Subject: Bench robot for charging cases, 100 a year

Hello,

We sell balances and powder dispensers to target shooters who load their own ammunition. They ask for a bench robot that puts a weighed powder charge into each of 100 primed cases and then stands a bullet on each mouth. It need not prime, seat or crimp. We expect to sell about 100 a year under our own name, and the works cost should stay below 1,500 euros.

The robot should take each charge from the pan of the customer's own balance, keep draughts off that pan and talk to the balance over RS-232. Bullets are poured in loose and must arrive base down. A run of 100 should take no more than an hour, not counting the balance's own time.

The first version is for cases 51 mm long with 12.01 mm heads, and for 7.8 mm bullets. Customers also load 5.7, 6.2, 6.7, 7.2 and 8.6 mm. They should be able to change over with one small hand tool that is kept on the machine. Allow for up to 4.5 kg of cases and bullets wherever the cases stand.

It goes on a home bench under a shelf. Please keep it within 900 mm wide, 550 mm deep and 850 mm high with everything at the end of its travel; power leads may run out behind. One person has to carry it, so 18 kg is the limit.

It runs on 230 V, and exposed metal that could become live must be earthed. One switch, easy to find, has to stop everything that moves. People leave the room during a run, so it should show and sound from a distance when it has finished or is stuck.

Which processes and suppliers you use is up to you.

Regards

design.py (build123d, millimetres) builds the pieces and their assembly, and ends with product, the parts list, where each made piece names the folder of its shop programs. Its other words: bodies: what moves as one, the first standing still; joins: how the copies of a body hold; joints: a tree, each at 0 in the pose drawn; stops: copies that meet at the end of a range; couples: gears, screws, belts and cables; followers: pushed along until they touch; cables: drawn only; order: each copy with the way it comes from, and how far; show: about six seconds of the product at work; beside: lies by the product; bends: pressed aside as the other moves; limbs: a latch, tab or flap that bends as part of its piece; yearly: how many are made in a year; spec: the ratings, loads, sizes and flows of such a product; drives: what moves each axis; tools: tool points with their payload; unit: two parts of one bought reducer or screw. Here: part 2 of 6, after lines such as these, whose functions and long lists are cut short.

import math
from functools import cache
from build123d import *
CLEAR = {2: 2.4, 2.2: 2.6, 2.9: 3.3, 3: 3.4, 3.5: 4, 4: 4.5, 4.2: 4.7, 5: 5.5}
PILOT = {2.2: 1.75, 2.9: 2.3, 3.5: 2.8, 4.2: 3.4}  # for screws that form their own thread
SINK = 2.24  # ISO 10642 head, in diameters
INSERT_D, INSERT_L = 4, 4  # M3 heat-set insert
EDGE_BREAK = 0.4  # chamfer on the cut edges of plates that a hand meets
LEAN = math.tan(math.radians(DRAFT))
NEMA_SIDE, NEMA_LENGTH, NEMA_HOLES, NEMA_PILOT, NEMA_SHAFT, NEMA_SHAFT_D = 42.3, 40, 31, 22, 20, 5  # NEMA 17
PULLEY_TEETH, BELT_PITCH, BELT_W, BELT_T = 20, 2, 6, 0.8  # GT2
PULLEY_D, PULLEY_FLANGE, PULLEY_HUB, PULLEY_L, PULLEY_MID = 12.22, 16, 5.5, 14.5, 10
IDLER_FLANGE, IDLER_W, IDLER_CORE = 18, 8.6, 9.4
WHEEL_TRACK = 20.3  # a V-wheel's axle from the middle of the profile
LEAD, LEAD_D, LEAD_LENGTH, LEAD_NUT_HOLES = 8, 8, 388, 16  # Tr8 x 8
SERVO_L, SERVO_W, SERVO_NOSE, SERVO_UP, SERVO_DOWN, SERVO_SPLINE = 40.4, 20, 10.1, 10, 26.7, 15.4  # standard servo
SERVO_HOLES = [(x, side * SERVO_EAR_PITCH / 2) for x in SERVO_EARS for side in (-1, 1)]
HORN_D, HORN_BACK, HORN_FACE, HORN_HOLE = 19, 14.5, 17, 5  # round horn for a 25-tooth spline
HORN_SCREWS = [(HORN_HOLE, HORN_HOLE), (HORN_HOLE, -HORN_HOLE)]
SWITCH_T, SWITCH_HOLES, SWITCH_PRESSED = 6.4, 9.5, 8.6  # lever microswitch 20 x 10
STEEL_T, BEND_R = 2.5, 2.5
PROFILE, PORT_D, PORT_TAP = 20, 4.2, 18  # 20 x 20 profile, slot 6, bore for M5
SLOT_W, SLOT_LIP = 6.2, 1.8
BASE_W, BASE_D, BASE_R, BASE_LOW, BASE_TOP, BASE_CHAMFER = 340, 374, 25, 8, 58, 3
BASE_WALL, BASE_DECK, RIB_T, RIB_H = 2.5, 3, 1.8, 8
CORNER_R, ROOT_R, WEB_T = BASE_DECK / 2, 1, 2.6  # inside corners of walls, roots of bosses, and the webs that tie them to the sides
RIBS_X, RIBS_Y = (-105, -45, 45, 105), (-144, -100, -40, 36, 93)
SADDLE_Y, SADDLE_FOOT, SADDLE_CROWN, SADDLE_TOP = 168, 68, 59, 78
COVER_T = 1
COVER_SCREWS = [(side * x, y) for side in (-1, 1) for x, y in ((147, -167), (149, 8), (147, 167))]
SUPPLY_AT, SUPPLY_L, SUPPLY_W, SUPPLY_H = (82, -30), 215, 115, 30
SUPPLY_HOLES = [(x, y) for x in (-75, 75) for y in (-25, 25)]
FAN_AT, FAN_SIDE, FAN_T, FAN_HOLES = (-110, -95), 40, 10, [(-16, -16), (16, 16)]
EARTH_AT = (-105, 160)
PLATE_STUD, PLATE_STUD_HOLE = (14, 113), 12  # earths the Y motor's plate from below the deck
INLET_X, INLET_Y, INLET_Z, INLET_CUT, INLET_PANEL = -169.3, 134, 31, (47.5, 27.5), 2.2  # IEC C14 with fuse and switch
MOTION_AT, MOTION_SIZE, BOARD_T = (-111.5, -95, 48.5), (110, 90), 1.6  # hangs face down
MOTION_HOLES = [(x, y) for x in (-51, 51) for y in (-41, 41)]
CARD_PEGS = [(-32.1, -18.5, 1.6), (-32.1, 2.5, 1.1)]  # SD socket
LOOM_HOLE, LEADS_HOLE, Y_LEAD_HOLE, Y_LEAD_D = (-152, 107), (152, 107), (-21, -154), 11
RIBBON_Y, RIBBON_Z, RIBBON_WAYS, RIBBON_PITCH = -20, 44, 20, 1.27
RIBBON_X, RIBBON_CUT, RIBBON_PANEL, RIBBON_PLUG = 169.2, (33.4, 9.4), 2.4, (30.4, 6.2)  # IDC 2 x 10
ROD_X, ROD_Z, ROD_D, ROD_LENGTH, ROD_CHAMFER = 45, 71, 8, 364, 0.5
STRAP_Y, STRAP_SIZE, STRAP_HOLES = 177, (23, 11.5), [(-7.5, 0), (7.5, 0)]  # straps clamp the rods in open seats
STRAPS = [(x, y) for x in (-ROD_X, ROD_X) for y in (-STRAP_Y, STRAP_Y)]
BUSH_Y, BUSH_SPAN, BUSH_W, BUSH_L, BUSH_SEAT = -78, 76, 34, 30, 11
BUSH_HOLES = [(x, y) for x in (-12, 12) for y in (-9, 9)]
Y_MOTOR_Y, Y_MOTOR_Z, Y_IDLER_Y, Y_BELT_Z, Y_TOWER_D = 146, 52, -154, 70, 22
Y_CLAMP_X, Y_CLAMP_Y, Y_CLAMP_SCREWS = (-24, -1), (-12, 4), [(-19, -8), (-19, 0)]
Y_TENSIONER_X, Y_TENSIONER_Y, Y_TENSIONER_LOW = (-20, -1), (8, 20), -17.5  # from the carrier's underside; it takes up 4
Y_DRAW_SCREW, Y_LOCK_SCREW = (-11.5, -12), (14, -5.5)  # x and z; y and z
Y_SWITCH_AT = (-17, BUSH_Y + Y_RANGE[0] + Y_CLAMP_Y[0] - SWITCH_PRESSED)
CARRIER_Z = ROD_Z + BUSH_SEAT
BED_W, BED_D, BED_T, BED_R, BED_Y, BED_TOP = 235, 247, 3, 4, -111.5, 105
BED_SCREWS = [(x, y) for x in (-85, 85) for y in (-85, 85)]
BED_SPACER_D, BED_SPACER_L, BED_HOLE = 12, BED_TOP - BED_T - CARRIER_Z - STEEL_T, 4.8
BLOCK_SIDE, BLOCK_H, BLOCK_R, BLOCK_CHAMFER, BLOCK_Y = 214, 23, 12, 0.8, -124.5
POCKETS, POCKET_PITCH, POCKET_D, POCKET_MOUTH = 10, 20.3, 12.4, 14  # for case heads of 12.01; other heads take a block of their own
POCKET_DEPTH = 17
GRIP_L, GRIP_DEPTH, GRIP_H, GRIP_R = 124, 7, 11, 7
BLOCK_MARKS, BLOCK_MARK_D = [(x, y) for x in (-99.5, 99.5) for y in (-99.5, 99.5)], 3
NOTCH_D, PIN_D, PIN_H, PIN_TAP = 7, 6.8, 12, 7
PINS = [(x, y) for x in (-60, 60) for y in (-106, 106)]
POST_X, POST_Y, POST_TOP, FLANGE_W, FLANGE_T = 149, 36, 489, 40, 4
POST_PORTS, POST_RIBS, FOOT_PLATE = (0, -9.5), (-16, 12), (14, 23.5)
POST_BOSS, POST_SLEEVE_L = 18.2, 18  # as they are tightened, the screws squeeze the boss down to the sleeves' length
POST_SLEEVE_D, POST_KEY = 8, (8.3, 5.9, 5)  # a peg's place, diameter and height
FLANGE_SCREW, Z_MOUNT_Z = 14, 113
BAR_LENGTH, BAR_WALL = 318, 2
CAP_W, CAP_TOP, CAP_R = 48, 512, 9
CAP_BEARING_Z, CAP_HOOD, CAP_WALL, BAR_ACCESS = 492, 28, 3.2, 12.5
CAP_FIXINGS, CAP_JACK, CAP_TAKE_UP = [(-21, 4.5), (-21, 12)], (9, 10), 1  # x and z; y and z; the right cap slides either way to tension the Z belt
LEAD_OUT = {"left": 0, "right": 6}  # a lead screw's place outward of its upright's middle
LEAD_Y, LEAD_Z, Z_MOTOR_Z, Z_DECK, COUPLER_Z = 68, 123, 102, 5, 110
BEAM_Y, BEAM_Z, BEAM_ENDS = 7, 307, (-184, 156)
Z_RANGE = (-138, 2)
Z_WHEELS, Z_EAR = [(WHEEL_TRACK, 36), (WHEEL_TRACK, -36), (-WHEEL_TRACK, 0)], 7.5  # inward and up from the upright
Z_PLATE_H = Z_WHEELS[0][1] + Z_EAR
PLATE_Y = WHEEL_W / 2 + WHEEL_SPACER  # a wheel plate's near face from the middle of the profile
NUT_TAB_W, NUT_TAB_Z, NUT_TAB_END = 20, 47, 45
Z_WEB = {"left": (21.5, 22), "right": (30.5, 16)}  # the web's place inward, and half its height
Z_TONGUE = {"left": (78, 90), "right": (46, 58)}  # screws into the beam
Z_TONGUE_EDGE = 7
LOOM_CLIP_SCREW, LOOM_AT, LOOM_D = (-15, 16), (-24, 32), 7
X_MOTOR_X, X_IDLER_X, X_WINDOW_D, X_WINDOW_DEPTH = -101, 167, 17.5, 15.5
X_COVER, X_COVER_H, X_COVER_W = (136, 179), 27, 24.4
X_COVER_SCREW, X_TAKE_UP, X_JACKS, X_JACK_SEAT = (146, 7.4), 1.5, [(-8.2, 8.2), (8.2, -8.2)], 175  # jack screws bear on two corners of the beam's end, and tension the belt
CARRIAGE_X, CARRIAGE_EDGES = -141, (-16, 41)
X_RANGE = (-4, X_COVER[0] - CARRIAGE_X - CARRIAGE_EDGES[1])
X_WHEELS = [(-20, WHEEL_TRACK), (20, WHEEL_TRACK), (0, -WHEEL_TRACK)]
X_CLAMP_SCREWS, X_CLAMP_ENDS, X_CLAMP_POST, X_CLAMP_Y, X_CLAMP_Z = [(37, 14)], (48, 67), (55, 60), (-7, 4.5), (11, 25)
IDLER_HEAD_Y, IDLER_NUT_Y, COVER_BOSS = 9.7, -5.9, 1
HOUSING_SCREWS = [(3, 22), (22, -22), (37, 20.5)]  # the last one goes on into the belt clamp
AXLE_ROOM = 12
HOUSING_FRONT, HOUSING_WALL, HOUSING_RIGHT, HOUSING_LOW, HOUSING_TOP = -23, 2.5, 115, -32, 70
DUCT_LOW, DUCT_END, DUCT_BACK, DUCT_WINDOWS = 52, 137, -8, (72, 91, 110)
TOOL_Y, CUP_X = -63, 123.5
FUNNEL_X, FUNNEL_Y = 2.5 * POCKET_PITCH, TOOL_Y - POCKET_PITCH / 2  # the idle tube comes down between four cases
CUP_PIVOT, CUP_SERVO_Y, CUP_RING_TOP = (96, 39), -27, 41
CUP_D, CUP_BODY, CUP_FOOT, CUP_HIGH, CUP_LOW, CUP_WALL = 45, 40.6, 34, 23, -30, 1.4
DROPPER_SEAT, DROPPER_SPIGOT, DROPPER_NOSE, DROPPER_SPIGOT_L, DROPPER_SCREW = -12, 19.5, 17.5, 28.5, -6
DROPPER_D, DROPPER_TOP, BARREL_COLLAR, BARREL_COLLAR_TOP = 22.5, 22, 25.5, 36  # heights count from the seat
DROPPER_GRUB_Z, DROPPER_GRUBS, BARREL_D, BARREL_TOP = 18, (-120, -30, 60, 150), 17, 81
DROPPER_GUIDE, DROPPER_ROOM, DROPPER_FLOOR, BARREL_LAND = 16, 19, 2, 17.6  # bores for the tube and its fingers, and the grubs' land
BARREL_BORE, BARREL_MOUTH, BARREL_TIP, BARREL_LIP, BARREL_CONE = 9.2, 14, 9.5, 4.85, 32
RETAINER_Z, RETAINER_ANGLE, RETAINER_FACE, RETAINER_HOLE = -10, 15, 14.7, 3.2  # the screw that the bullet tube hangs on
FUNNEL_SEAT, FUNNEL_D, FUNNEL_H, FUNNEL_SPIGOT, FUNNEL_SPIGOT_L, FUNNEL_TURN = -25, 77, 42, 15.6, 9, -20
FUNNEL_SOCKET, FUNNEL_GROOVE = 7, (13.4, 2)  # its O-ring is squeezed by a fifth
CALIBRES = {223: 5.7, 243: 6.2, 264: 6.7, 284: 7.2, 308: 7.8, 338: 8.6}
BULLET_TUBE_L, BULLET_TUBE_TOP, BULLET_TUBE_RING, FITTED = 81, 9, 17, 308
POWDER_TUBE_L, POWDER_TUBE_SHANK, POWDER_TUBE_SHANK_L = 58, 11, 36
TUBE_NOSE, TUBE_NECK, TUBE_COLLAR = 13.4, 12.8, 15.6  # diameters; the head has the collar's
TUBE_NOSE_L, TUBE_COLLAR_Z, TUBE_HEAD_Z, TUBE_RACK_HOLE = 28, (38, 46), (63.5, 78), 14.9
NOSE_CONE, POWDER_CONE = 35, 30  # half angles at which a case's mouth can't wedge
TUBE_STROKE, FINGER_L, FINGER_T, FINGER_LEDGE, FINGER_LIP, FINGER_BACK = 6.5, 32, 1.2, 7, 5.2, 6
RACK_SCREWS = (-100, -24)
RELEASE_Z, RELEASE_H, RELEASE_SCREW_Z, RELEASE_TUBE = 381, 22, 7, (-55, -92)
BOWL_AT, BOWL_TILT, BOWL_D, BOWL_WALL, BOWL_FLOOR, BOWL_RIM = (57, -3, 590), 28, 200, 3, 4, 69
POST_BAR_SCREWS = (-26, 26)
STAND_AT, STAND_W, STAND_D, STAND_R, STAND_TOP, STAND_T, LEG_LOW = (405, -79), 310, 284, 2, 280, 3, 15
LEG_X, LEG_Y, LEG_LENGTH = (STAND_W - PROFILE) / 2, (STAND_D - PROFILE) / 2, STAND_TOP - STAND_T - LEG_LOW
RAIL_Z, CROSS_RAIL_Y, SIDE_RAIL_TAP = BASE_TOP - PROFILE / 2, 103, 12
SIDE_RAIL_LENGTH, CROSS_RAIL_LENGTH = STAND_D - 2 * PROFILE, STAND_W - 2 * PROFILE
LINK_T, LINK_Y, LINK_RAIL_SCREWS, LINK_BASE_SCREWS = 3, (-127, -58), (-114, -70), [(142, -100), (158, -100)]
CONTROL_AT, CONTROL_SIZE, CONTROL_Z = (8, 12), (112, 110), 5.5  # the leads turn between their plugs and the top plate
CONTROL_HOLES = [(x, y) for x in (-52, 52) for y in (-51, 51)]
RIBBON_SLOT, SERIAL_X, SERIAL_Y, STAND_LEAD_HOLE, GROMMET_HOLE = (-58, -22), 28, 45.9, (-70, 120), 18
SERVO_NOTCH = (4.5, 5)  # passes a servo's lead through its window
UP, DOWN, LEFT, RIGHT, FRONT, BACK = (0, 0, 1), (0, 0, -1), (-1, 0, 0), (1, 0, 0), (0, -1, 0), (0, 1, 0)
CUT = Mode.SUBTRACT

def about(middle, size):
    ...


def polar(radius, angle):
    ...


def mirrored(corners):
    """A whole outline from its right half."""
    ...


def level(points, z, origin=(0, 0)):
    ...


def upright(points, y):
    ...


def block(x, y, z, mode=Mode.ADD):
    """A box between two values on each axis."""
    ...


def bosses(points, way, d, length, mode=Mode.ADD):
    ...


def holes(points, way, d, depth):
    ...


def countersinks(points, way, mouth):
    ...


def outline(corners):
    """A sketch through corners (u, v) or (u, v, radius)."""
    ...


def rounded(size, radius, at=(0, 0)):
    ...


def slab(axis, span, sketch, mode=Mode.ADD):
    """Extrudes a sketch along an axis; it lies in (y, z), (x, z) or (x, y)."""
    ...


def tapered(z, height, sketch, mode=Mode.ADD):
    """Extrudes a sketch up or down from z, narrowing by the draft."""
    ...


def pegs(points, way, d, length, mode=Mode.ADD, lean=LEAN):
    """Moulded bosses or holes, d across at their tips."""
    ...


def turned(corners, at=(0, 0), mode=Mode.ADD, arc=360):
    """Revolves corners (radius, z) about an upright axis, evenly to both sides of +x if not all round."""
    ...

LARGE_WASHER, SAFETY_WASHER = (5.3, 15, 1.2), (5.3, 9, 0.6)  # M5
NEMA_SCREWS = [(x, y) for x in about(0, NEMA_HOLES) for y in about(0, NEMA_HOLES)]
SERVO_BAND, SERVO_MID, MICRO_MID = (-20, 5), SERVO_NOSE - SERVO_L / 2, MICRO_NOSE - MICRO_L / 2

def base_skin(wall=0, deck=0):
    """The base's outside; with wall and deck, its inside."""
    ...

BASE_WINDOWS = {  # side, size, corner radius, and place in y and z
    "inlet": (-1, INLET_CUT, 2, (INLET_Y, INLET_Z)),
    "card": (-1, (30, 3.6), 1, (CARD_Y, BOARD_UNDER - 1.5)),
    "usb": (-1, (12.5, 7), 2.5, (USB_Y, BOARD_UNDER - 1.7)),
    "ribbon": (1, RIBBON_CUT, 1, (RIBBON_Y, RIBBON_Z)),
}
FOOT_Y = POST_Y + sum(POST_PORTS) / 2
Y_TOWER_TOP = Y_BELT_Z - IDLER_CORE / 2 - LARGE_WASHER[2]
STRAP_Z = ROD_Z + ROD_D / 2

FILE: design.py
def base_openings(side, reach, mode=CUT):
    """What opens to the left or right, out to `reach` from the middle."""
    for hand, size, radius, at in BASE_WINDOWS.values():
        if side == (hand, 0, 0):
            slab("x", (hand * (BASE_W / 2 - 4), hand * reach), rounded(size, radius, at), mode)
    if side == LEFT:
        slab("x", (INLET_X, -reach), rounded((INLET_CUT[0] + 5, INLET_CUT[1] + 5), 3, (INLET_Y, INLET_Z)), mode)  # flat seat of the inlet
    if side == RIGHT:
        slab("x", (RIBBON_X, reach), rounded((RIBBON_CUT[0] + 5.6, RIBBON_CUT[1] + 4), 1.5, (RIBBON_Y, RIBBON_Z)), mode)  # flat seat of the socket


def rod_seats():
    """Open seats for the rods' ends, with a recess and two screw holes for each strap."""
    r, end = ROD_D / 2, ROD_LENGTH / 2 + 0.3
    for x, y in STRAPS:
        way = math.copysign(1, y)
        with BuildPart(mode=Mode.PRIVATE) as seat:
            slab("y", (way * (SADDLE_Y - 1), way * (end + 1)), outline([(x - r - 0.2, SADDLE_TOP), (x - r, ROD_Z - r, r - 0.05), (x + r, ROD_Z - r, r - 0.05), (x + r + 0.2, SADDLE_TOP)]))
            tapered(SADDLE_TOP, -2 * ROD_D, rounded((2 * ROD_D, 40), 1, (x, way * (end + 0.2 - 20))), Mode.INTERSECT)
        add(seat.part, mode=CUT)
        tapered(SADDLE_TOP, STRAP_Z - 0.2 - SADDLE_TOP, rounded([size + 0.7 for size in STRAP_SIZE], 2, (x, y)), CUT)
        pegs(level(STRAP_HOLES, STRAP_Z, (x, y)), DOWN, PILOT[2.9] - 0.1, 8.3, CUT, LEAN / 2)


@cache
def base_outside():
    offset, d, height = POST_KEY
    with BuildPart() as outside:
        add(base_skin())
        pegs([(0, Y_IDLER_Y, BASE_TOP)], UP, Y_TOWER_D, Y_TOWER_TOP - BASE_TOP)
        pegs([(x + u, POST_Y, BASE_TOP) for x in (-POST_X, POST_X) for u in (-offset, offset)], UP, d, height)  # they square the uprights by their side slots
    return outside.part


@cache
def make_base_shell():
    x, y, under, cover = BASE_W / 2, BASE_D / 2, BASE_TOP - BASE_DECK, BASE_LOW + COVER_T
    switch = level([(u, 0) for u in about(0, SWITCH_HOLES)], under, Y_SWITCH_AT)
    with BuildPart(mode=Mode.PRIVATE) as mounts:  # bosses for the cover, the uprights and the Y motor
        for u, v in COVER_SCREWS:
            wall, (front, back) = math.copysign(x - 2, u), about(v, WEB_T)
            tapered(under, cover + 10 - under, outline([(u, front), (wall, front), (wall, back), (u, back)]))
        pegs(level(COVER_SCREWS, under), DOWN, 8.4, under - cover, lean=LEAN / 2)
        joints = mounts.edges(Select.NEW).filter_by(lambda edge: edge.length > RIB_H)
        for side in (-1, 1):
            tapered(under, BASE_DECK - POST_BOSS, rounded(FOOT_PLATE, 6.9, (side * POST_X, FOOT_Y)))
        pegs([(0, Y_MOTOR_Y, under)], DOWN, NEMA_PILOT + 4.5, under - Y_MOTOR_Z)
        pegs(level(NEMA_SCREWS, under, (0, Y_MOTOR_Y)), DOWN, 7.5, under - Y_MOTOR_Z)
    with BuildPart() as base:
        add(base_outside())
        add(base_skin(BASE_WALL, BASE_DECK), mode=CUT)
        add(mounts.part)
        deck = base.faces().filter_by_position(Axis.Z, *about(under, 0.1)).sort_by(SortBy.AREA)[-1]
        roots = deck.edges().filter_by(lambda edge: mounts.part.is_inside(edge @ 0.5, 0.01))
        fillet(roots + [base.edges().sort_by_distance(joint @ 0.5)[0] for joint in joints], ROOT_R)

        # Ribs and small bosses
        for at in RIBS_X:
            rise, reach = (0, y - 2) if abs(at) > SADDLE_FOOT else (2, SADDLE_Y + 2)  # the inner two run up into the saddles' rounded feet
            tapered(under + rise, -RIB_H - rise, rounded((RIB_T, 2 * reach), 0.5, (at, 0)))
        for at in RIBS_Y:
            tapered(under, -RIB_H, rounded((2 * x - 4, RIB_T), 0.5, (0, at)))
        with BuildPart(mode=Mode.PRIVATE) as relief:  # the ribs run low over the motion board
            tapered(under - RIB_H, RIB_H - 2, rounded((MOTION_SIZE[0] + 12, MOTION_SIZE[1] + 2), 1, MOTION_AT[:2]))
            add(base_skin(BASE_WALL, BASE_DECK), mode=Mode.INTERSECT)
        add(relief.part, mode=CUT)
        pegs(level(MOTION_HOLES, under, MOTION_AT), DOWN, 6.5, under - MOTION_AT[2])
        holes(level(MOTION_HOLES, MOTION_AT[2], MOTION_AT), UP, PILOT[2.9], 8.4)
        pegs(level(COVER_SCREWS, cover), UP, CLEAR[4.2], 24, CUT, LEAN / 2)
        pegs(level(COVER_SCREWS, cover + 24), UP, PILOT[4.2] - 0.2, under - cover - 24, CUT, LEAN / 2)
        for side in (-1, 1):
            for v in POST_RIBS:
                tapered(under, BASE_DECK - POST_BOSS, rounded((x - 2 - RIBS_X[-1], RIB_T), 0.5, (side * (x - 2 + RIBS_X[-1]) / 2, POST_Y + v)))
            tapered(under, BASE_DECK - POST_BOSS, rounded((RIB_T, RIBS_Y[-1] - 11), 0.5, (side * POST_X, (RIBS_Y[-1] + 11) / 2)))
            pegs([(side * POST_X, POST_Y + port, BASE_TOP - POST_BOSS) for port in POST_PORTS], UP, POST_SLEEVE_D + 0.1, POST_BOSS, CUT, LEAN / 2)
        for u, v in STRAPS:  # the wall follows each recess and seat
            trough, shelf = ROD_D / 2 + 2.4, STRAP_Z - 2.2
            tapered(SADDLE_TOP - 1.5, shelf - SADDLE_TOP + 1.5, rounded((STRAP_SIZE[0] + 3.6, 15.4), 0.5, (u, v)))
            slab("y", about(v, 15.4), outline([(u - trough - 0.3, shelf + 1), (u - trough, ROD_Z - trough, trough - 0.2), (u + trough, ROD_Z - trough, trough - 0.2), (u + trough + 0.3, shelf + 1)]))
            pegs(level(STRAP_HOLES, shelf + 1, (u, v)), DOWN, 5.8, 8.6)
        rod_seats()
        pegs(level(LINK_BASE_SCREWS, under), DOWN, 7, RIB_H)
        holes(level(LINK_BASE_SCREWS, BASE_TOP), DOWN, PILOT[3.5], BASE_DECK + RIB_H)

        # Y drive
        pegs([(0, Y_MOTOR_Y, Y_MOTOR_Z)], UP, NEMA_PILOT + 0.2, BASE_TOP - Y_MOTOR_Z, CUT)
        holes(level(NEMA_SCREWS, BASE_TOP, (0, Y_MOTOR_Y)), DOWN, CLEAR[3], BASE_TOP - Y_MOTOR_Z)
        pegs([(0, Y_IDLER_Y, under)], UP, LARGE_WASHER[1] + 0.6, BASE_DECK, CUT)
        pegs([(0, Y_IDLER_Y, BASE_TOP)], UP, 5.2, Y_TOWER_TOP - BASE_TOP, CUT)
        pegs(switch, DOWN, 5, 5)
        holes([(u, v, BASE_TOP) for u, v, _ in switch], DOWN, PILOT[2.2], BASE_DECK + 5)

        for at, d in ((LOOM_HOLE, GROMMET_HOLE), (LEADS_HOLE, GROMMET_HOLE), (Y_LEAD_HOLE, Y_LEAD_D), (PLATE_STUD, PLATE_STUD_HOLE)):
            pegs([(*at, under)], UP, d, BASE_DECK, CUT)
        for side in (LEFT, RIGHT):
            base_openings(side, y)
    return base.part


SUPPLY_SCREWS = [(SUPPLY_AT[0] + y, SUPPLY_AT[1] + x) for x, y in SUPPLY_HOLES]


def make_bottom_cover():
    gap = BASE_WALL + 0.3
    with BuildPart() as cover:
        with BuildSketch():
            RectangleRounded(BASE_W - 2 * gap, BASE_D - 2 * gap, BASE_R - gap)
            with Locations(FAN_AT):
                for k in range(-3, 4):
                    with Locations((4.6 * k, 0)):
                        SlotOverall(2 * math.sqrt(18**2 - (4.6 * k) ** 2), 3, 90, mode=CUT)
            with Locations((0, Y_MOTOR_Y), (SUPPLY_AT[0], 115)):  # the air leaves past the Y motor and the supply
                with GridLocations(8, 1, 9, 1):
                    SlotOverall(44, 3, 90, mode=CUT)
        extrude(amount=COVER_T)
        holes(level(COVER_SCREWS, 0), UP, CLEAR[4.2], COVER_T)
        holes(level(SUPPLY_SCREWS + [EARTH_AT], 0), UP, CLEAR[4], COVER_T)
        holes(level(FAN_HOLES, 0, FAN_AT), UP, CLEAR[3], COVER_T)
    return cover.part


@cache
def make_foot_plate():  # spreads an upright's screws over the boss
    with BuildPart() as plate:
        slab("z", (0, STEEL_T), rounded(FOOT_PLATE, 4))
        holes([(0, POST_Y + port - FOOT_Y, 0) for port in POST_PORTS], UP, CLEAR[5], STEEL_T)
    return plate.part


def make_board(size, screws, pegs=()):
    with BuildPart() as board:
        slab("z", (0, BOARD_T), rounded(size, 2))
        holes(level(screws, 0), UP, 3.2, BOARD_T)
        for x, y, d in pegs:
            holes([(x, y, 0)], UP, d, BOARD_T)
    return board.part


def make_motion_board():
    return make_board(MOTION_SIZE, MOTION_HOLES, CARD_PEGS)


def make_controller_board():
    return make_board(CONTROL_SIZE, CONTROL_HOLES + [(u, SERIAL_Y) for u in about(SERIAL_X - CONTROL_AT[0], 25)])


@cache
def make_y_rod():
    r, edge = ROD_D / 2, ROD_CHAMFER
    with BuildPart() as rod:
        turned([(0, 0), (r - edge, 0), (r, edge), (r, ROD_LENGTH - edge), (r - edge, ROD_LENGTH), (0, ROD_LENGTH)])
    return rod.part


@cache
def make_rod_strap():
    with BuildPart() as strap:
        slab("z", (0, STEEL_T), rounded(STRAP_SIZE, 2))
        holes(level(STRAP_HOLES, 0), UP, CLEAR[2.9], STEEL_T)
    return strap.part


def make_y_motor_plate():  # spreads the motor's screws over the deck, and sheds its heat
    with BuildPart() as plate:
        slab("z", (0, STEEL_T), rounded((NEMA_SIDE, 2 * (SADDLE_Y - CORNER_R - Y_MOTOR_Y) - 0.4), 4))
        slab("z", (0, STEEL_T), rounded((20, 32), 4, (NEMA_SIDE / 2 - 10, -26)))  # tongue for the earth stud, beside the belt clamp's way
        holes([(PLATE_STUD[0], PLATE_STUD[1] - Y_MOTOR_Y, 0)], UP, CLEAR[4], STEEL_T)
        holes([(0, 0, 0)], UP, NEMA_PILOT, STEEL_T)
        holes(level(NEMA_SCREWS, 0), UP, CLEAR[3], STEEL_T)
    return plate.part


BUSHES = [(side * ROD_X, y) for side in (-1, 1) for y in about(BUSH_Y - BED_Y, BUSH_SPAN)]
BUSH_SCREWS = [(x + u, y + v) for x, y in BUSHES for u, v in BUSH_HOLES]


def make_bed_carrier():
    with BuildPart() as carrier:
        slab("z", (0, STEEL_T), outline(mirrored([(36, -48, 12), (74, -94, 6), (94, -94, 8), (94, -72, 6), (68, -18, 12), (68, 50, 12), (94, 76, 6), (94, 94, 8)])))
        holes([(0, -6, 0), (0, 66, 0)], UP, 32, STEEL_T)
        holes(level(BUSH_SCREWS + BED_SCREWS, 0), UP, CLEAR[4], STEEL_T)
        holes(level(Y_CLAMP_SCREWS, 0, (0, BUSH_Y - BED_Y)), UP, CLEAR[2.9], STEEL_T)
    return carrier.part


BELT_SLIT = (PULLEY_D / 2 - 0.05, PULLEY_D / 2 + BELT_T + 0.05)


def belt_grip(span, low):
    """A slit for one end of the Y belt, with gaps for its teeth."""
    top = Y_BELT_Z - CARRIER_Z + BELT_W / 2 + 0.1
    block((-BELT_SLIT[1], -BELT_SLIT[0]), span, (low, top), CUT)
    holes([(0.2 - BELT_SLIT[0], y, low) for y in range(span[0] + 2, span[1] - 1, BELT_PITCH)], UP, 1.1, top - low)


def make_y_belt_clamp():
    low, (x, z), take_up = BASE_TOP + 2 - CARRIER_Z, Y_DRAW_SCREW, Y_TENSIONER_Y[0] - Y_CLAMP_Y[1]
    cheek = (Y_CLAMP_X[0], Y_TENSIONER_X[0])
    with BuildPart() as clamp:
        block(Y_CLAMP_X, Y_CLAMP_Y, (low, 0))
        block(cheek, (Y_CLAMP_Y[1], Y_TENSIONER_Y[1]), (Y_TENSIONER_LOW, 0))
        belt_grip(Y_CLAMP_Y, low)
        holes(level(Y_CLAMP_SCREWS, 0), DOWN, PILOT[2.9], 9)
        holes([(x, Y_CLAMP_Y[1], z)], FRONT, INSERT_D, INSERT_L)
        holes([(x, Y_CLAMP_Y[1], z)], FRONT, CLEAR[3], 11)
        slab("x", cheek, rounded((CLEAR[2.9] + take_up, CLEAR[2.9]), 1.6, (Y_LOCK_SCREW[0] - take_up / 2 + 0.5, Y_LOCK_SCREW[1])), CUT)
    return clamp.part


def make_y_belt_tensioner():
    """Holds the belt's other end. One screw draws it toward the clamp, and one locks it to the clamp's cheek."""
    x, z = Y_DRAW_SCREW
    with BuildPart() as tensioner:
        block(Y_TENSIONER_X, Y_TENSIONER_Y, (Y_TENSIONER_LOW, -0.3))
        belt_grip(Y_TENSIONER_Y, Y_TENSIONER_LOW)
        holes([(x, Y_TENSIONER_Y[1], z)], FRONT, CLEAR[3], 12)
        holes([(Y_TENSIONER_X[0], *Y_LOCK_SCREW)], RIGHT, PILOT[2.9], 10)
    return tensioner.part


@cache
def make_bed_spacer():
    with BuildPart() as spacer:
        turned([(CLEAR[4] / 2, 0), (BED_SPACER_D / 2, 0), (BED_SPACER_D / 2, BED_SPACER_L), (CLEAR[4] / 2, BED_SPACER_L)])
    return spacer.part


def make_bed_plate():
    with BuildPart() as plate:
        slab("z", (-BED_T, 0), rounded((BED_W, BED_D), BED_R))
        chamfer(plate.faces().filter_by(Plane.XY).edges(), EDGE_BREAK)
        holes(level(BED_SCREWS, 0), DOWN, BED_HOLE, BED_T)
        countersinks(level(BED_SCREWS, 0), DOWN, 4 * SINK)
        holes(level(PINS, 0, (0, BLOCK_Y - BED_Y)), DOWN, CLEAR[3], BED_T)
    return plate.part


@cache
def make_locating_pin():
    r = PIN_D / 2
    with BuildPart() as pin:
        turned([(0, 0), (r, 0), (r, PIN_H - 1), (r - 1, PIN_H), (0, PIN_H)])
        turned([(0, 0), (1.5, 0), (1.5, PIN_TAP), (1.25, PIN_TAP), (1.25, PIN_TAP + 2), (0, PIN_TAP + 2.75)], mode=CUT)
    return pin.part


POCKET_GRID = [((i - (POCKETS - 1) / 2) * POCKET_PITCH, (j - (POCKETS - 1) / 2) * POCKET_PITCH) for j in range(POCKETS) for i in range(POCKETS)]


def make_case_block():
    with BuildPart() as tray:
        slab("z", (0, BLOCK_H), rounded((BLOCK_SIDE, BLOCK_SIDE), BLOCK_R))
        chamfer(tray.edges().group_by(Axis.Z)[-1], BLOCK_CHAMFER)
        for side in (-1, 1):
            slab("z", (0, GRIP_H), rounded((4 * GRIP_DEPTH, GRIP_L), GRIP_R, (side * (BLOCK_SIDE / 2 + GRIP_DEPTH), 0)), CUT)
        holes(level(PINS, 0), UP, NOTCH_D, BLOCK_H)
        holes(level(POCKET_GRID, BLOCK_H), DOWN, POCKET_D, POCKET_DEPTH)
        countersinks(level(POCKET_GRID, BLOCK_H), DOWN, POCKET_MOUTH)
        for at in BLOCK_MARKS:  # dimples at the corners, on which the block's place is taught
            turned([(0, BLOCK_H - BLOCK_MARK_D / 2), (BLOCK_MARK_D / 2, BLOCK_H), (0, BLOCK_H)], at, CUT)
    return tray.part


# ---- Profiles
T_SLOT = [(SLOT_W / 2, 0), (SLOT_W / 2, SLOT_LIP), (5.5, SLOT_LIP), (5.5, 3.45), (2.85, 6.1)]  # across, and depth
V_SLOT = [(4.6, 0), (SLOT_W / 2, 1.5)] + T_SLOT[1:]


def profile_side(slot, quarter):
    """One slotted side of the section with the corner after it, anticlockwise from +x."""
    half = PROFILE / 2
    side = [(half - depth, -u) for u, depth in slot] + [(half - depth, u) for u, depth in reversed(slot)] + [(half, half - 0.6), (half - 0.6, half)]
    for _ in range(quarter):
        side = [(-y, x) for x, y in side]
    return side


STAND_SECTION = [corner for quarter in range(4) for corner in profile_side(T_SLOT, quarter)]
BEAM_SECTION = [corner for quarter in range(4) for corner in profile_side(V_SLOT, quarter)]
FLANGE = [(-PROFILE / 2, -PROFILE / 2), (-FLANGE_W / 2, -PROFILE / 2), (-FLANGE_W / 2, 1 - PROFILE / 2 - FLANGE_T), (1 - FLANGE_W / 2, -PROFILE / 2 - FLANGE_T)]
UPRIGHT_SECTION = [corner for quarter in range(3) for corner in profile_side(V_SLOT, quarter)][:-2] + FLANGE + [(-x, y) for x, y in reversed(FLANGE)]
FLANGE_FRONT = -PROFILE / 2 - FLANGE_T
UPRIGHT_LENGTH = POST_TOP - BASE_TOP


def extrusion(section, length, ports=(0,), tap=PORT_TAP, both=True):
    slab("z", (0, length), outline(section))
    holes([(0, y, 0) for y in ports], UP, PORT_D, length)
    holes([(0, y, 0) for y in ports], UP, 5, tap)
    if both:
        holes([(0, 0, length)], DOWN, 5, tap)


def make_upright(screws_z, d):
    with BuildPart() as post:
        extrusion(UPRIGHT_SECTION, UPRIGHT_LENGTH, POST_PORTS)
        holes([(x, FLANGE_FRONT, screws_z - BASE_TOP) for x in (-FLANGE_SCREW, FLANGE_SCREW)], BACK, d, FLANGE_T)
    return post.part


def make_left_upright():
    return make_upright(Z_MOUNT_Z, CLEAR[3.5])


def make_right_upright():
    return make_upright(RELEASE_Z + RELEASE_SCREW_Z, 4)


def make_beam():
    with BuildPart() as beam:  # along z, its rear toward +y
        extrusion(BEAM_SECTION, BEAM_ENDS[1] - BEAM_ENDS[0], both=False)
        holes([(0, PROFILE / 2, X_MOTOR_X - BEAM_ENDS[0])], FRONT, X_WINDOW_D, X_WINDOW_DEPTH)
    return beam.part


BAR_RACK_HOLES = [(x, 0, PROFILE) for x in RACK_SCREWS]
BAR_CAP_HOLES = [(side * (POST_X + x), PROFILE / 2, z) for side in (-1, 1) for x, z in CAP_FIXINGS]
BAR_POST_HOLES = [(BOWL_AT[0] + x, PROFILE / 2, PROFILE / 2) for x in POST_BAR_SCREWS]


def make_top_bar():
    with BuildPart() as bar:
        slab("x", about(0, BAR_LENGTH), rounded((PROFILE, PROFILE), 0.5, (0, PROFILE / 2)))
        block(about(0, BAR_LENGTH), about(0, PROFILE - 2 * BAR_WALL), (BAR_WALL, PROFILE - BAR_WALL), CUT)
        holes([(x, 0, PROFILE) for x in (-POST_X, POST_X)], DOWN, BAR_ACCESS, BAR_WALL)
        holes([(x, 0, 0) for x in (-POST_X, POST_X)], UP, CLEAR[5], BAR_WALL)
        holes(BAR_RACK_HOLES, DOWN, PILOT[3.5], BAR_WALL)
        holes(BAR_POST_HOLES, FRONT, PILOT[4.2], BAR_WALL)
        holes(BAR_CAP_HOLES, FRONT, PILOT[2.9], BAR_WALL)
    return bar.part


@cache
def make_leg():
    with BuildPart() as leg:
        extrusion(STAND_SECTION, LEG_LENGTH)
        holes([(0, -PROFILE / 2, RAIL_Z - LEG_LOW)], BACK, CLEAR[5], PROFILE)
    return leg.part


@cache
def make_side_rail():
    with BuildPart() as rail:
        extrusion(STAND_SECTION, SIDE_RAIL_LENGTH, tap=SIDE_RAIL_TAP)
        holes([(-PROFILE / 2, 0, z) for z in about(SIDE_RAIL_LENGTH / 2, 2 * CROSS_RAIL_Y)], RIGHT, CLEAR[5], PROFILE)
    return rail.part


@cache
def make_cross_rail():
    with BuildPart() as rail:
        extrusion(STAND_SECTION, CROSS_RAIL_LENGTH)
    return rail.part


# ---- Portal; places count from the middle of an upright's web
LEAD_OFF = LEAD_Y - POST_Y


def make_z_motor_mount():
    half, top = FLANGE_W / 2, Z_MOUNT_Z + 5 - Z_MOTOR_Z
    with BuildPart() as mount:
        slab("z", (0, Z_DECK), outline(mirrored([(half, PROFILE / 2), (half, LEAD_OFF + 21, 4)])))
        for side in (-1, 1):
            slab("x", (side * (PROFILE / 2 + 0.2), side * half), outline([(-PROFILE / 2, 0), (13, 0), (13, top - 5), (8, top), (-PROFILE / 2, top)]))
        block((15, half), (7, 13), (0, BEAM_Z + Z_RANGE[0] - Z_PLATE_H - Z_MOTOR_Z))  # the beam's lower stop
        holes([(0, LEAD_OFF, 0)], UP, NEMA_PILOT + 0.3, Z_DECK)
        holes(level(NEMA_SCREWS, 0, (0, LEAD_OFF)), UP, CLEAR[3], Z_DECK)
        holes([(x, -PROFILE / 2, Z_MOUNT_Z - Z_MOTOR_Z) for x in (-FLANGE_SCREW, FLANGE_SCREW)], BACK, PILOT[3.5], 11)
    return mount.part

def make_corner_cap(side):
    outer, top, seat = FLANGE_W / 2, CAP_TOP - POST_TOP, CAP_BEARING_Z - POST_TOP
    half, lead, play = PROFILE / 2, (LEAD_OUT[side], LEAD_OFF), CAP_TAKE_UP if side == "right" else 0
    with BuildPart() as cap:
        slab("y", (FLANGE_FRONT, half + CAP_WALL), outline([(outer - CAP_W, 0), (outer, 0), (outer, top, CAP_R), (outer - CAP_W, top)]))
        block((outer - CAP_W, BAR_LENGTH / 2 - POST_X + play + 0.2), (-half - 0.3, half), (0, PROFILE + 0.2), CUT)
        block((-half, half), (half, half + CAP_WALL), (-6, 0))  # squares the upright with the bar
        for at in CAP_FIXINGS:
            slab("y", (half, half + CAP_WALL), rounded((CLEAR[2.9] + 2 * play, CLEAR[2.9]), 1.6, at), CUT)
        if play:
            holes([(outer, *CAP_JACK)], LEFT, INSERT_D, INSERT_L)
            holes([(outer, *CAP_JACK)], LEFT, CLEAR[3], outer - half)

        # Bearing seat, and the hood round the pulley
        bosses([(*lead, 0)], UP, CAP_HOOD, top - 1)
        block((lead[0] - 9, lead[0] + 11), (half + 1, LEAD_OFF), (0, top - 3))
        slab("z", (seat + 5, top), rounded((50, 22), 10.5, (lead[0] - 14, LEAD_OFF)), CUT)
        holes([(*lead, seat)], UP, 16.2, 5)  # seat of a 688 bearing, which is bonded in
        countersinks([(*lead, seat + 5)], DOWN, 17)
        holes([(*lead, 0)], UP, 13, seat)
        if side == "left":
            mirror(about=Plane.YZ, mode=Mode.REPLACE)
    return cap.part


def make_left_cap():
    return make_corner_cap("left")


def make_right_cap():
    return make_corner_cap("right")


TONGUE_Y = BEAM_Y + PROFILE / 2 - POST_Y
X_MOTOR_U = X_MOTOR_X + POST_X
NUT_SCREWS = [(0, y) for y in about(0, LEAD_NUT_HOLES)]
TAB_FOLD = NUT_TAB_Z - STEEL_T - BEND_R
AXLE_HOLE, ECCENTRIC_HOLE, ECCENTRIC = 5.2, 7.2, 0.8


def z_plate_face(side):
    """Inward and up."""
    web, half = Z_WEB[side]
    root, ear, (tab_out, tab_in) = web - BEND_R, WHEEL_TRACK + Z_EAR, about(-LEAD_OUT[side], NUT_TAB_W)
    relief = [(ear, half + STEEL_T), (root - 2, half + STEEL_T), (root - 2, half), (root, half)]
    lower = [(-ear, -9, 6), (14, -Z_PLATE_H, 6), (ear, -Z_PLATE_H, 7)] + [(u, -w) for u, w in relief]
    upper = [(ear, Z_PLATE_H, 7), (tab_in + STEEL_T, Z_PLATE_H), (tab_in + STEEL_T, TAB_FOLD - 2), (tab_in, TAB_FOLD - 2), (tab_in, TAB_FOLD), (tab_out, TAB_FOLD), (tab_out, 38), (-ear, 20, 6)]
    with BuildSketch() as face:
        add(outline(lower + relief[::-1] + upper))
        with Locations(*Z_WHEELS[:2]):
            Circle(AXLE_HOLE / 2, mode=CUT)
        with Locations((Z_WHEELS[2][0], ECCENTRIC)):
            Circle(ECCENTRIC_HOLE / 2, mode=CUT)
    return face.sketch


def z_tongue_face(side):
    """Inward and up."""
    web, half = Z_WEB[side]
    root, end = web + STEEL_T + BEND_R, Z_TONGUE[side][1] + Z_TONGUE_EDGE
    shoulder = Z_TONGUE[side][0] - 8
    with BuildSketch() as face:
        add(outline([(root, -half), (shoulder + 3, -half, 4), (end, -9, 4), (end, 9, 4), (shoulder + 3, half, 4), (root, half)]))
        with Locations(*[(u, 0) for u in Z_TONGUE[side]]):
            Circle(CLEAR[4] / 2, mode=CUT)
        if side == "left":
            with Locations((X_MOTOR_U, 0)):
                Circle(NEMA_PILOT / 2 + 0.1, mode=CUT)
    return face.sketch


def z_tab_face():
    """Inward and to the rear."""
    with BuildSketch() as face:
        add(outline(mirrored([(NUT_TAB_W / 2, PLATE_Y + STEEL_T + BEND_R), (NUT_TAB_W / 2, NUT_TAB_END, 5)])))
        with Locations((0, LEAD_OFF)):
            Circle(5.25, mode=CUT)
    return face.sketch


def bend_section(centre, toward):
    """The quarter ring of a square bend; `toward` is the quadrant that it fills."""
    with BuildSketch() as ring:
        with Locations(centre):
            Circle(BEND_R + STEEL_T)
            Circle(BEND_R, mode=CUT)
        with Locations((centre[0] + 5 * toward[0], centre[1] + 5 * toward[1])):
            Rectangle(10, 10, mode=Mode.INTERSECT)
    return ring.sketch


def make_z_bracket(side):
    web, half = Z_WEB[side]
    with BuildPart() as bracket:
        slab("y", (PLATE_Y, PLATE_Y + STEEL_T), z_plate_face(side))
        slab("z", (-half, half), bend_section((web - BEND_R, PLATE_Y - BEND_R), (1, 1)))
        block((web, web + STEEL_T), (TONGUE_Y + STEEL_T + BEND_R, PLATE_Y - BEND_R), (-half, half))
        slab("z", (-half, half), bend_section((web + STEEL_T + BEND_R, TONGUE_Y + STEEL_T + BEND_R), (-1, -1)))
        slab("y", (TONGUE_Y, TONGUE_Y + STEEL_T), z_tongue_face(side))
        slab("x", about(-LEAD_OUT[side], NUT_TAB_W), bend_section((PLATE_Y + STEEL_T + BEND_R, TAB_FOLD), (-1, 1)))
        slab("z", (NUT_TAB_Z - STEEL_T, NUT_TAB_Z), Pos(-LEAD_OUT[side], 0) * z_tab_face())
        holes(level(NUT_SCREWS, NUT_TAB_Z, (-LEAD_OUT[side], LEAD_OFF)), DOWN, CLEAR[3], STEEL_T)
        if side == "left":
            motor = [(X_MOTOR_U + u, TONGUE_Y, w) for u, w in NEMA_SCREWS]
            holes(motor, BACK, CLEAR[3], STEEL_T)
            countersinks(motor, BACK, 3 * SINK)
            holes(upright([LOOM_CLIP_SCREW], PLATE_Y), BACK, CLEAR[3], STEEL_T)
        else:
            mirror(about=Plane.YZ, mode=Mode.REPLACE)
    return bracket.part


def make_left_z_bracket():
    return make_z_bracket("left")


def make_right_z_bracket():
    return make_z_bracket("right")


def make_loom_clip():
    back = PLATE_Y + STEEL_T
    u, w = LOOM_CLIP_SCREW
    with BuildPart() as clip:
        block((LOOM_AT[0] - 1, u + 5), (back, back + 3), about(w, 13))
        slab("x", about(LOOM_AT[0], 3), outline([(back, w - 6.5), (LOOM_AT[1] - 5.5, w - 15), (LOOM_AT[1], w - 15), (LOOM_AT[1], w + 8), (back, w + 6.5)]))
        bosses([(*LOOM_AT, w - 15)], UP, LOOM_D + 5, 23)
        holes([(*LOOM_AT, w - 15)], UP, LOOM_D, 23)
        block(about(LOOM_AT[0], LOOM_D - 2), (LOOM_AT[1], LOOM_AT[1] + LOOM_D), (w - 15, w + 8), CUT)  # the loom is pushed in from behind
        holes(upright([LOOM_CLIP_SCREW], back), BACK, CLEAR[3], 3)
    return clip.part


# ---- Beam's ends; places count from the beam's middle line
X_SWITCH_X = CARRIAGE_X + CARRIAGE_EDGES[0] + X_RANGE[0] - SWITCH_PRESSED
CARRIAGE_FRONT = -PLATE_Y - STEEL_T
X_SWITCH_Y = CARRIAGE_FRONT - 3.6


def make_switch_holder():
    end, half = BEAM_ENDS[0], PROFILE / 2
    with BuildPart() as holder:
        slab("x", (end - 3, end), outline([(CARRIAGE_FRONT, -half), (half, -half, 2), (half, half, 2), (CARRIAGE_FRONT, half)]))
        block((end, X_SWITCH_X + SWITCH_PRESSED), (CARRIAGE_FRONT, -half), (-half, half))
        block(about(X_SWITCH_X + 2, 10), (X_SWITCH_Y, CARRIAGE_FRONT), (-half, half))
        block((end, X_SWITCH_X + 4), (-half, 3 - half), about(0, SLOT_W - 0.4))  # keys it in the groove
        holes([(end, 0, 0)], LEFT, CLEAR[5], 3)
        holes([(X_SWITCH_X, X_SWITCH_Y, z) for z in about(0, SWITCH_HOLES)], BACK, PILOT[2.2], -half - X_SWITCH_Y)
    return holder.part


def make_idler_cover():
    half = PROFILE / 2
    with BuildPart() as cover:
        slab("x", X_COVER, rounded((X_COVER_W, X_COVER_H), 1.5))
        block((X_COVER[0], BEAM_ENDS[1] + X_TAKE_UP), about(0, PROFILE + 0.4), (-half - 0.4, half), CUT)
        block((BEAM_ENDS[1], X_COVER[1] - 2), about(0, IDLER_CORE + 0.1), about(0, PROFILE), CUT)
        block((X_COVER[0], CARRIAGE_X + X_RANGE[1] + X_CLAMP_ENDS[1] + 1), (X_CLAMP_Y[0] - 0.5, X_CLAMP_Y[1] + 0.5), (half, X_COVER_H), CUT)  # way for the belt clamp
        holes([(X_IDLER_X, X_COVER_W / 2, 0)], FRONT, 10, X_COVER_W / 2 - IDLER_HEAD_Y)
        holes([(X_IDLER_X, IDLER_HEAD_Y, 0)], FRONT, 5.2, 20.5)
        slab("y", (IDLER_NUT_Y - 4.9, IDLER_NUT_Y), Pos(X_IDLER_X, 0) * outline(mirrored([(4.15, -X_COVER_H), (4.15, 2.4), (0.1, 4.8)])), CUT)  # the axle's nut slides in from below
        bosses([(*X_COVER_SCREW, -X_COVER_H / 2)], DOWN, 8, COVER_BOSS)
        holes([(*X_COVER_SCREW, -half)], DOWN, INSERT_D, 5)
        holes([(X_COVER[1], *at) for at in X_JACKS], LEFT, INSERT_D + 0.4, X_COVER[1] - X_JACK_SEAT)
        holes([(X_JACK_SEAT, *at) for at in X_JACKS], LEFT, INSERT_D, INSERT_L)
        holes([(X_COVER[1], *at) for at in X_JACKS], LEFT, CLEAR[3], X_COVER[1] - BEAM_ENDS[1])
    return cover.part


# ---- Carriage
def make_carriage_plate():
    left, right = CARRIAGE_EDGES
    with BuildPart() as plate:
        slab("y", (CARRIAGE_FRONT, -PLATE_Y), outline([(left, -28, 3), (right, -28, 3), (right, 33, 3), (-28, 33, 7), (-28, 12.5, 6), (left, 12.5, 2)]))
        holes(upright(X_WHEELS[:2], -PLATE_Y), FRONT, AXLE_HOLE, STEEL_T)
        holes([(X_WHEELS[2][0] + ECCENTRIC, -PLATE_Y, X_WHEELS[2][1])], FRONT, ECCENTRIC_HOLE, STEEL_T)
        holes(upright(X_CLAMP_SCREWS, -PLATE_Y), FRONT, CLEAR[2.2], STEEL_T)
        holes(upright(HOUSING_SCREWS, -PLATE_Y), FRONT, CLEAR[3], STEEL_T)
    return plate.part


def make_x_belt_clamp():
    """The belt's two ends turn up round the feet, and their teeth lie in the post between them."""
    arm, (low, high), slit = about(X_CLAMP_SCREWS[0][0], 7.6), X_CLAMP_Z, BELT_SLIT[1] - BELT_SLIT[0]
    with BuildPart() as clamp:
        block(arm, (-PLATE_Y, 0), X_CLAMP_Z)
        block((arm[0], X_CLAMP_ENDS[1]), X_CLAMP_Y, X_CLAMP_Z)
        for end, face, side in zip(X_CLAMP_ENDS, X_CLAMP_POST, (-1, 1)):
            slab("y", (-2.7, 2.7), outline([(end, low), (end, BELT_SLIT[1]), (face + side * slit, BELT_SLIT[1], 2), (face + side * slit, low)]))
            block((face, face + side * slit), (-BELT_W / 2 - 0.1, X_CLAMP_Y[1]), X_CLAMP_Z, CUT)
            holes([(face - side * 0.2, -BELT_W / 2 - 0.1, z) for z in range(low + 1, high, BELT_PITCH)], BACK, 1.1, 10)
        holes(upright(X_CLAMP_SCREWS, -PLATE_Y), BACK, PILOT[2.2], 8)
        holes(upright(HOUSING_SCREWS[-1:], -PLATE_Y), BACK, INSERT_D, INSERT_L)
        holes(upright(HOUSING_SCREWS[-1:], -PLATE_Y), BACK, CLEAR[3], INSERT_L + 2)
    return clamp.part


HOUSING_FACE = [(CARRIAGE_EDGES[0], HOUSING_LOW, 4), (HOUSING_RIGHT, HOUSING_LOW), (HOUSING_RIGHT, HOUSING_TOP), (-9, HOUSING_TOP), (CARRIAGE_EDGES[0], 56)]
CUP_SERVO_SCREWS = [(CUP_PIVOT[0] + x, CUP_PIVOT[1] + z) for x, z in SERVO_HOLES]
CLAMP_D, CLAMP_LOW, HOLDER_D, CLAMP_FACE = 25.5, -34, 20, DROPPER_SPIGOT / 2 + INSERT_L + 0.25
RETAINER_WAY = (*polar(1, RETAINER_ANGLE), 0)


def make_tool_housing():
    inner = HOUSING_FRONT + HOUSING_WALL
    window = (CUP_PIVOT[0] + SERVO_MID, CUP_PIVOT[1])
    with BuildPart() as housing:
        slab("y", (HOUSING_FRONT, CARRIAGE_FRONT), outline(HOUSING_FACE))
        slab("y", (inner, CARRIAGE_FRONT), offset(outline(HOUSING_FACE), -HOUSING_WALL, mode=Mode.PRIVATE), CUT)
        bosses(upright(HOUSING_SCREWS, inner), BACK, 8, CARRIAGE_FRONT - inner)
        for x in (-7.5, 7.5, FUNNEL_X):  # ribs behind the two webs
            block(about(x, HOUSING_WALL), (inner, CARRIAGE_FRONT), (HOUSING_LOW, 12))
        holes(upright(HOUSING_SCREWS, HOUSING_FRONT), BACK, CLEAR[3], 10)
        axle_x, axle_z = X_WHEELS[0]  # the wall steps inward behind the room for this axle's head
        block((CARRIAGE_EDGES[0], axle_x + AXLE_ROOM / 2 + HOUSING_WALL), (inner, CARRIAGE_FRONT), about(axle_z, AXLE_ROOM))
        holes([(axle_x, CARRIAGE_FRONT, axle_z)], FRONT, AXLE_ROOM, 7)

        # Cable duct, and the box for the servo's plug
        block((-4, DUCT_END), (HOUSING_FRONT, DUCT_BACK), (DUCT_LOW, HOUSING_TOP))
        block((-16, DUCT_END - 2), (inner, DUCT_BACK - 2), (DUCT_LOW + 2, HOUSING_TOP), CUT)
        for x in DUCT_WINDOWS:
            block(about(x, 9), (HOUSING_FRONT, inner), (DUCT_LOW + 4, HOUSING_TOP - 5), CUT)
        slab("y", (HOUSING_FRONT - 16, HOUSING_FRONT), rounded((19.5, 31), 1.5, (47.75, 49.5)))
        block((40, 55.5), (HOUSING_FRONT - 14, inner), (36, 63), CUT)

        # Servo seat
        slab("y", (CUP_SERVO_Y, CARRIAGE_FRONT - 4), rounded((56, 24), 2, window))
        block(about(window[0], SERVO_L + 0.6), (CUP_SERVO_Y, 0), about(window[1], SERVO_W + 0.6), CUT)
        block((CUP_PIVOT[0], CUP_PIVOT[0] + SERVO_NOSE + SERVO_NOTCH[0]), (CUP_SERVO_Y, 0), about(window[1], SERVO_NOTCH[1]), CUT)
        holes(upright(CUP_SERVO_SCREWS, CUP_SERVO_Y), BACK, PILOT[2.9], 9.4)

        # Dropper clamp and funnel holder
        slab("x", (-6, 6), outline([(HOUSING_FRONT, HOUSING_LOW), (TOOL_Y, HOUSING_LOW), (TOOL_Y, DROPPER_SEAT), (TOOL_Y + 16, DROPPER_SEAT), (HOUSING_FRONT, 8)]))
        bosses([(0, TOOL_Y, CLAMP_LOW)], UP, CLAMP_D, DROPPER_SEAT - CLAMP_LOW)
        bosses([(0, TOOL_Y, DROPPER_SEAT + RETAINER_Z)], RETAINER_WAY, 8, RETAINER_FACE)
        bosses([(0, TOOL_Y, DROPPER_SEAT + DROPPER_SCREW)], FRONT, 8, CLAMP_FACE)
        holes([(0, TOOL_Y, DROPPER_SEAT)], DOWN, DROPPER_SPIGOT + 0.25, 30)
        countersinks([(0, TOOL_Y, DROPPER_SEAT)], DOWN, DROPPER_SPIGOT + 1.2)
        holes([(0, TOOL_Y, DROPPER_SEAT + DROPPER_SCREW)], FRONT, INSERT_D, CLAMP_D)
        holes([(0, TOOL_Y, DROPPER_SEAT + RETAINER_Z)], RETAINER_WAY, INSERT_D, RETAINER_FACE)
        slab("x", about(FUNNEL_X, 10), outline([(HOUSING_FRONT, HOUSING_LOW), (FUNNEL_Y, HOUSING_LOW), (FUNNEL_Y, FUNNEL_SEAT), (FUNNEL_Y + 27, FUNNEL_SEAT), (HOUSING_FRONT, -12)]))
        slab("z", (HOUSING_LOW, HOUSING_LOW + HOUSING_WALL), outline([(FUNNEL_X, FUNNEL_Y), (FUNNEL_X + 9, FUNNEL_Y), (HOUSING_RIGHT - 8, HOUSING_FRONT), (FUNNEL_X, HOUSING_FRONT)]))
        bosses([(FUNNEL_X, FUNNEL_Y, FUNNEL_SEAT)], DOWN, HOLDER_D, 10)
        holes([(FUNNEL_X, FUNNEL_Y, FUNNEL_SEAT)], DOWN, FUNNEL_SPIGOT + 0.4, 10)
    return housing.part


def dropper_profile():
    """The outside, from the lower end up."""
    r, nose, clamp = DROPPER_SPIGOT / 2, DROPPER_NOSE / 2, CLAMP_LOW - DROPPER_SEAT
    return [(nose, -DROPPER_SPIGOT_L), (nose, clamp - 1), (r, clamp), (r, 0), (DROPPER_D / 2, 0), (DROPPER_D / 2, DROPPER_TOP - 0.3), (DROPPER_D / 2 - 0.3, DROPPER_TOP)]


def make_dropper_body():
    top = DROPPER_TOP
    with BuildPart() as body:
        turned([(0, -DROPPER_SPIGOT_L)] + dropper_profile() + [(0, top)])
        holes([(0, 0, top)], DOWN, DROPPER_ROOM, top - DROPPER_FLOOR)
        holes([(0, 0, top)], DOWN, DROPPER_GUIDE, top + DROPPER_SPIGOT_L)
        holes([(0, 0, RETAINER_Z)], RETAINER_WAY, RETAINER_HOLE, 15)
        for angle in DROPPER_GRUBS:
            holes([(0, 0, DROPPER_GRUB_Z)], (*polar(1, angle), 0), 3, 15)
    return body.part


CONE_SLOPE = math.tan(math.radians(BARREL_CONE))


def barrel_profile():
    """The outside, from the lower end up."""
    r, land, pilot, collar = BARREL_D / 2, BARREL_LAND / 2, DROPPER_ROOM / 2 - 0.025, BARREL_COLLAR / 2
    return [(BARREL_LIP, BARREL_TIP), (land, BARREL_TIP + (land - BARREL_LIP) / CONE_SLOPE), (land, DROPPER_GRUB_Z + 1.6), (pilot, DROPPER_GRUB_Z + 2.3), (pilot, DROPPER_TOP), (collar, DROPPER_TOP),
            (collar, BARREL_COLLAR_TOP - 0.5), (collar - 0.5, BARREL_COLLAR_TOP), (r, BARREL_COLLAR_TOP), (r, BARREL_TOP - 0.5), (r - 0.5, BARREL_TOP)]


def make_dropper_barrel():
    """Its cone spreads the bullet tube's fingers, and its collar sets the cone's height."""
    with BuildPart() as barrel:
        turned([(BARREL_BORE / 2, BARREL_TIP)] + barrel_profile() + [(BARREL_BORE / 2, BARREL_TOP)])
        countersinks([(0, 0, BARREL_TOP)], DOWN, BARREL_MOUTH)
    return barrel.part


FINGER_ROOT, FINGER_TURNS = BULLET_TUBE_L - FINGER_L, (0, 90, 180, 270)


def finger_sizes(calibre):
    """Radii of the bore and the ledge, and a finger's width."""
    d = CALIBRES[calibre]
    return d / 2 + 0.15, 0.4 * d - 0.6, min(3.4, 0.45 * d)


@cache
def make_bullet_tube(calibre):
    """Stands on its nose. A bullet waits on the ledges of four fingers, until a case's mouth lifts the tube against the barrel's cone.
    It hangs by its head on the retaining screw, whichever way it is turned."""
    (bore, ledge, width), nose, neck, collar = finger_sizes(calibre), TUBE_NOSE / 2, TUBE_NECK / 2, TUBE_COLLAR / 2
    groove, (low, high), (head, crown), top = about(BULLET_TUBE_RING, 1.7), TUBE_COLLAR_Z, TUBE_HEAD_Z, BULLET_TUBE_L
    seat, back, mouth = top - FINGER_LEDGE, bore + FINGER_T, nose - 0.9
    cone = top - BULLET_TUBE_TOP + BARREL_TIP - TUBE_STROKE - BARREL_LIP / CONE_SLOPE  # apex of the seat that ends the stroke on the barrel's cone
    finger = outline([(bore, FINGER_ROOT), (neck - 0.3, FINGER_ROOT), (back, FINGER_ROOT + 3, 5), (back, seat - 3), (FINGER_BACK + 0.1, top - 2), (FINGER_BACK + 0.1, top),
                      (FINGER_LIP, top), (bore, seat), (ledge, seat), (ledge, seat - 0.9), (bore, seat - 3.5)])
    with BuildPart(mode=Mode.PRIVATE) as fingers:
        for turn in FINGER_TURNS:
            extrude(Rot(0, 0, turn) * (Plane.XZ * finger), amount=width / 2, both=True)
        turned([(0, 0), (neck, 0), (neck, FINGER_ROOT + 5), (back + 0.1, FINGER_ROOT + 9), (back + 0.1, seat - 4), (FINGER_BACK + 0.2, seat), (FINGER_BACK + 0.2, top), (0, top)], mode=Mode.INTERSECT)
    with BuildPart() as tube:
        turned([(mouth, 0), (nose, 0), (nose, groove[0]), (5.5, groove[0]), (5.5, groove[1]), (nose, groove[1]), (nose, TUBE_NOSE_L), (TUBE_RACK_HOLE / 2 - 0.2, low), (collar, low), (collar, high), (neck, high + 1),
                (neck, head), (collar, head), (collar, crown - 0.3), (collar - 0.3, crown), ((crown - cone) * CONE_SLOPE, crown), (bore, cone + bore / CONE_SLOPE), (bore, (mouth - bore) / math.tan(math.radians(NOSE_CONE)))])
        for size in ((TUBE_COLLAR, width + 1), (width + 1, TUBE_COLLAR)):  # four posts stay, and guard the fingers
            block(about(0, size[0]), about(0, size[1]), (FINGER_ROOT, top), CUT)
        turned([(collar - 0.9, head), (collar, head), (collar, head + 2.5), (collar - 0.9, head + 2.5)])
        add(fingers.part)
    return tube.part


@cache
def make_powder_tube(calibre):
    """Stands on its nose, whose cone centres on a case's mouth."""
    bore, shank, shoulder = CALIBRES[calibre] / 2 - 0.3, POWDER_TUBE_SHANK / 2, POWDER_TUBE_L - POWDER_TUBE_SHANK_L
    with BuildPart() as tube:
        turned([(6, 0), (7, 0), (7, 8), (6.3, 11), (6.2, shoulder), (shank, shoulder), (shank, POWDER_TUBE_L - 1), (shank - 0.5, POWDER_TUBE_L), (4.3, POWDER_TUBE_L), (4.3, shoulder + 6), (bore, 14), (bore, (6 - bore) / math.tan(math.radians(POWDER_CONE)))])
    return tube.part


FUNNEL_THROAT = FUNNEL_SOCKET - FUNNEL_SPIGOT_L
FUNNEL_RING_Z = FUNNEL_THROAT - FUNNEL_SOCKET / 2


def make_funnel():
    r, spigot, bore = FUNNEL_D / 2, FUNNEL_SPIGOT / 2, POWDER_TUBE_SHANK / 2 + 0.15
    with BuildPart() as funnel:
        turned([(bore, -FUNNEL_SPIGOT_L), (spigot - 0.4, -FUNNEL_SPIGOT_L), (spigot, 0.4 - FUNNEL_SPIGOT_L), (spigot, 0), (10.5, 0), (33, FUNNEL_H - 3), (35, FUNNEL_H - 2, 0.6), (35, FUNNEL_H, 0.6), (33, FUNNEL_H), (4, FUNNEL_THROAT), (bore, FUNNEL_THROAT)])
        for side in (-1, 1):  # ears on the rim
            slab("z", (FUNNEL_H - 2, FUNNEL_H), outline([(side * 29, -18), (side * (r + 1.5), 0, 9), (side * 29, 18), (side * 34, 6), (side * 34, -6)]))
        holes([(0, 0, FUNNEL_RING_Z - FUNNEL_GROOVE[1] / 2)], UP, *FUNNEL_GROOVE)
    return funnel.part


def cup_body():
    """From the shoulder that lies on the ring."""
    r, body, foot, t = CUP_D / 2, CUP_BODY / 2, CUP_FOOT / 2, CUP_WALL
    turned([(0, CUP_LOW), (foot, CUP_LOW, 0.8), (foot, CUP_LOW + 2), (foot - 1, CUP_LOW + 3), (foot - 0.5, -17), (body - 0.3, -17), (body - 0.3, -15.5), (body - 2, -15), (body, -12), (body, 0), (r, 0), (r, CUP_HIGH), (r - t, CUP_HIGH), (r - t, 2), (body - t, 1), (body - t, -11), (foot - 0.5 - t, -17), (foot - 1 - t, CUP_LOW + t, 3), (0, CUP_LOW + t)])


def make_carriage_cup():
    with BuildPart() as cup:
        cup_body()
    return cup.part


def make_scoop():
    with BuildPart() as scoop:
        slab("z", (-3, 0), outline([(0, -16), (0, 16), (-32, 6, 20), (-82, 6, 5), (-82, -6, 5), (-32, -6, 20)]))
        bosses([(0, 0, 0)], DOWN, CUP_D + 3, 5)
        holes([(0, 0, 0)], DOWN, CUP_BODY - 1, 5)
        cup_body()
    return scoop.part


HORN_Y = CUP_SERVO_Y - HORN_FACE
CUP_HORN_SCREWS = [(CUP_PIVOT[0] + x, CUP_PIVOT[1] + z) for x, z in HORN_SCREWS]
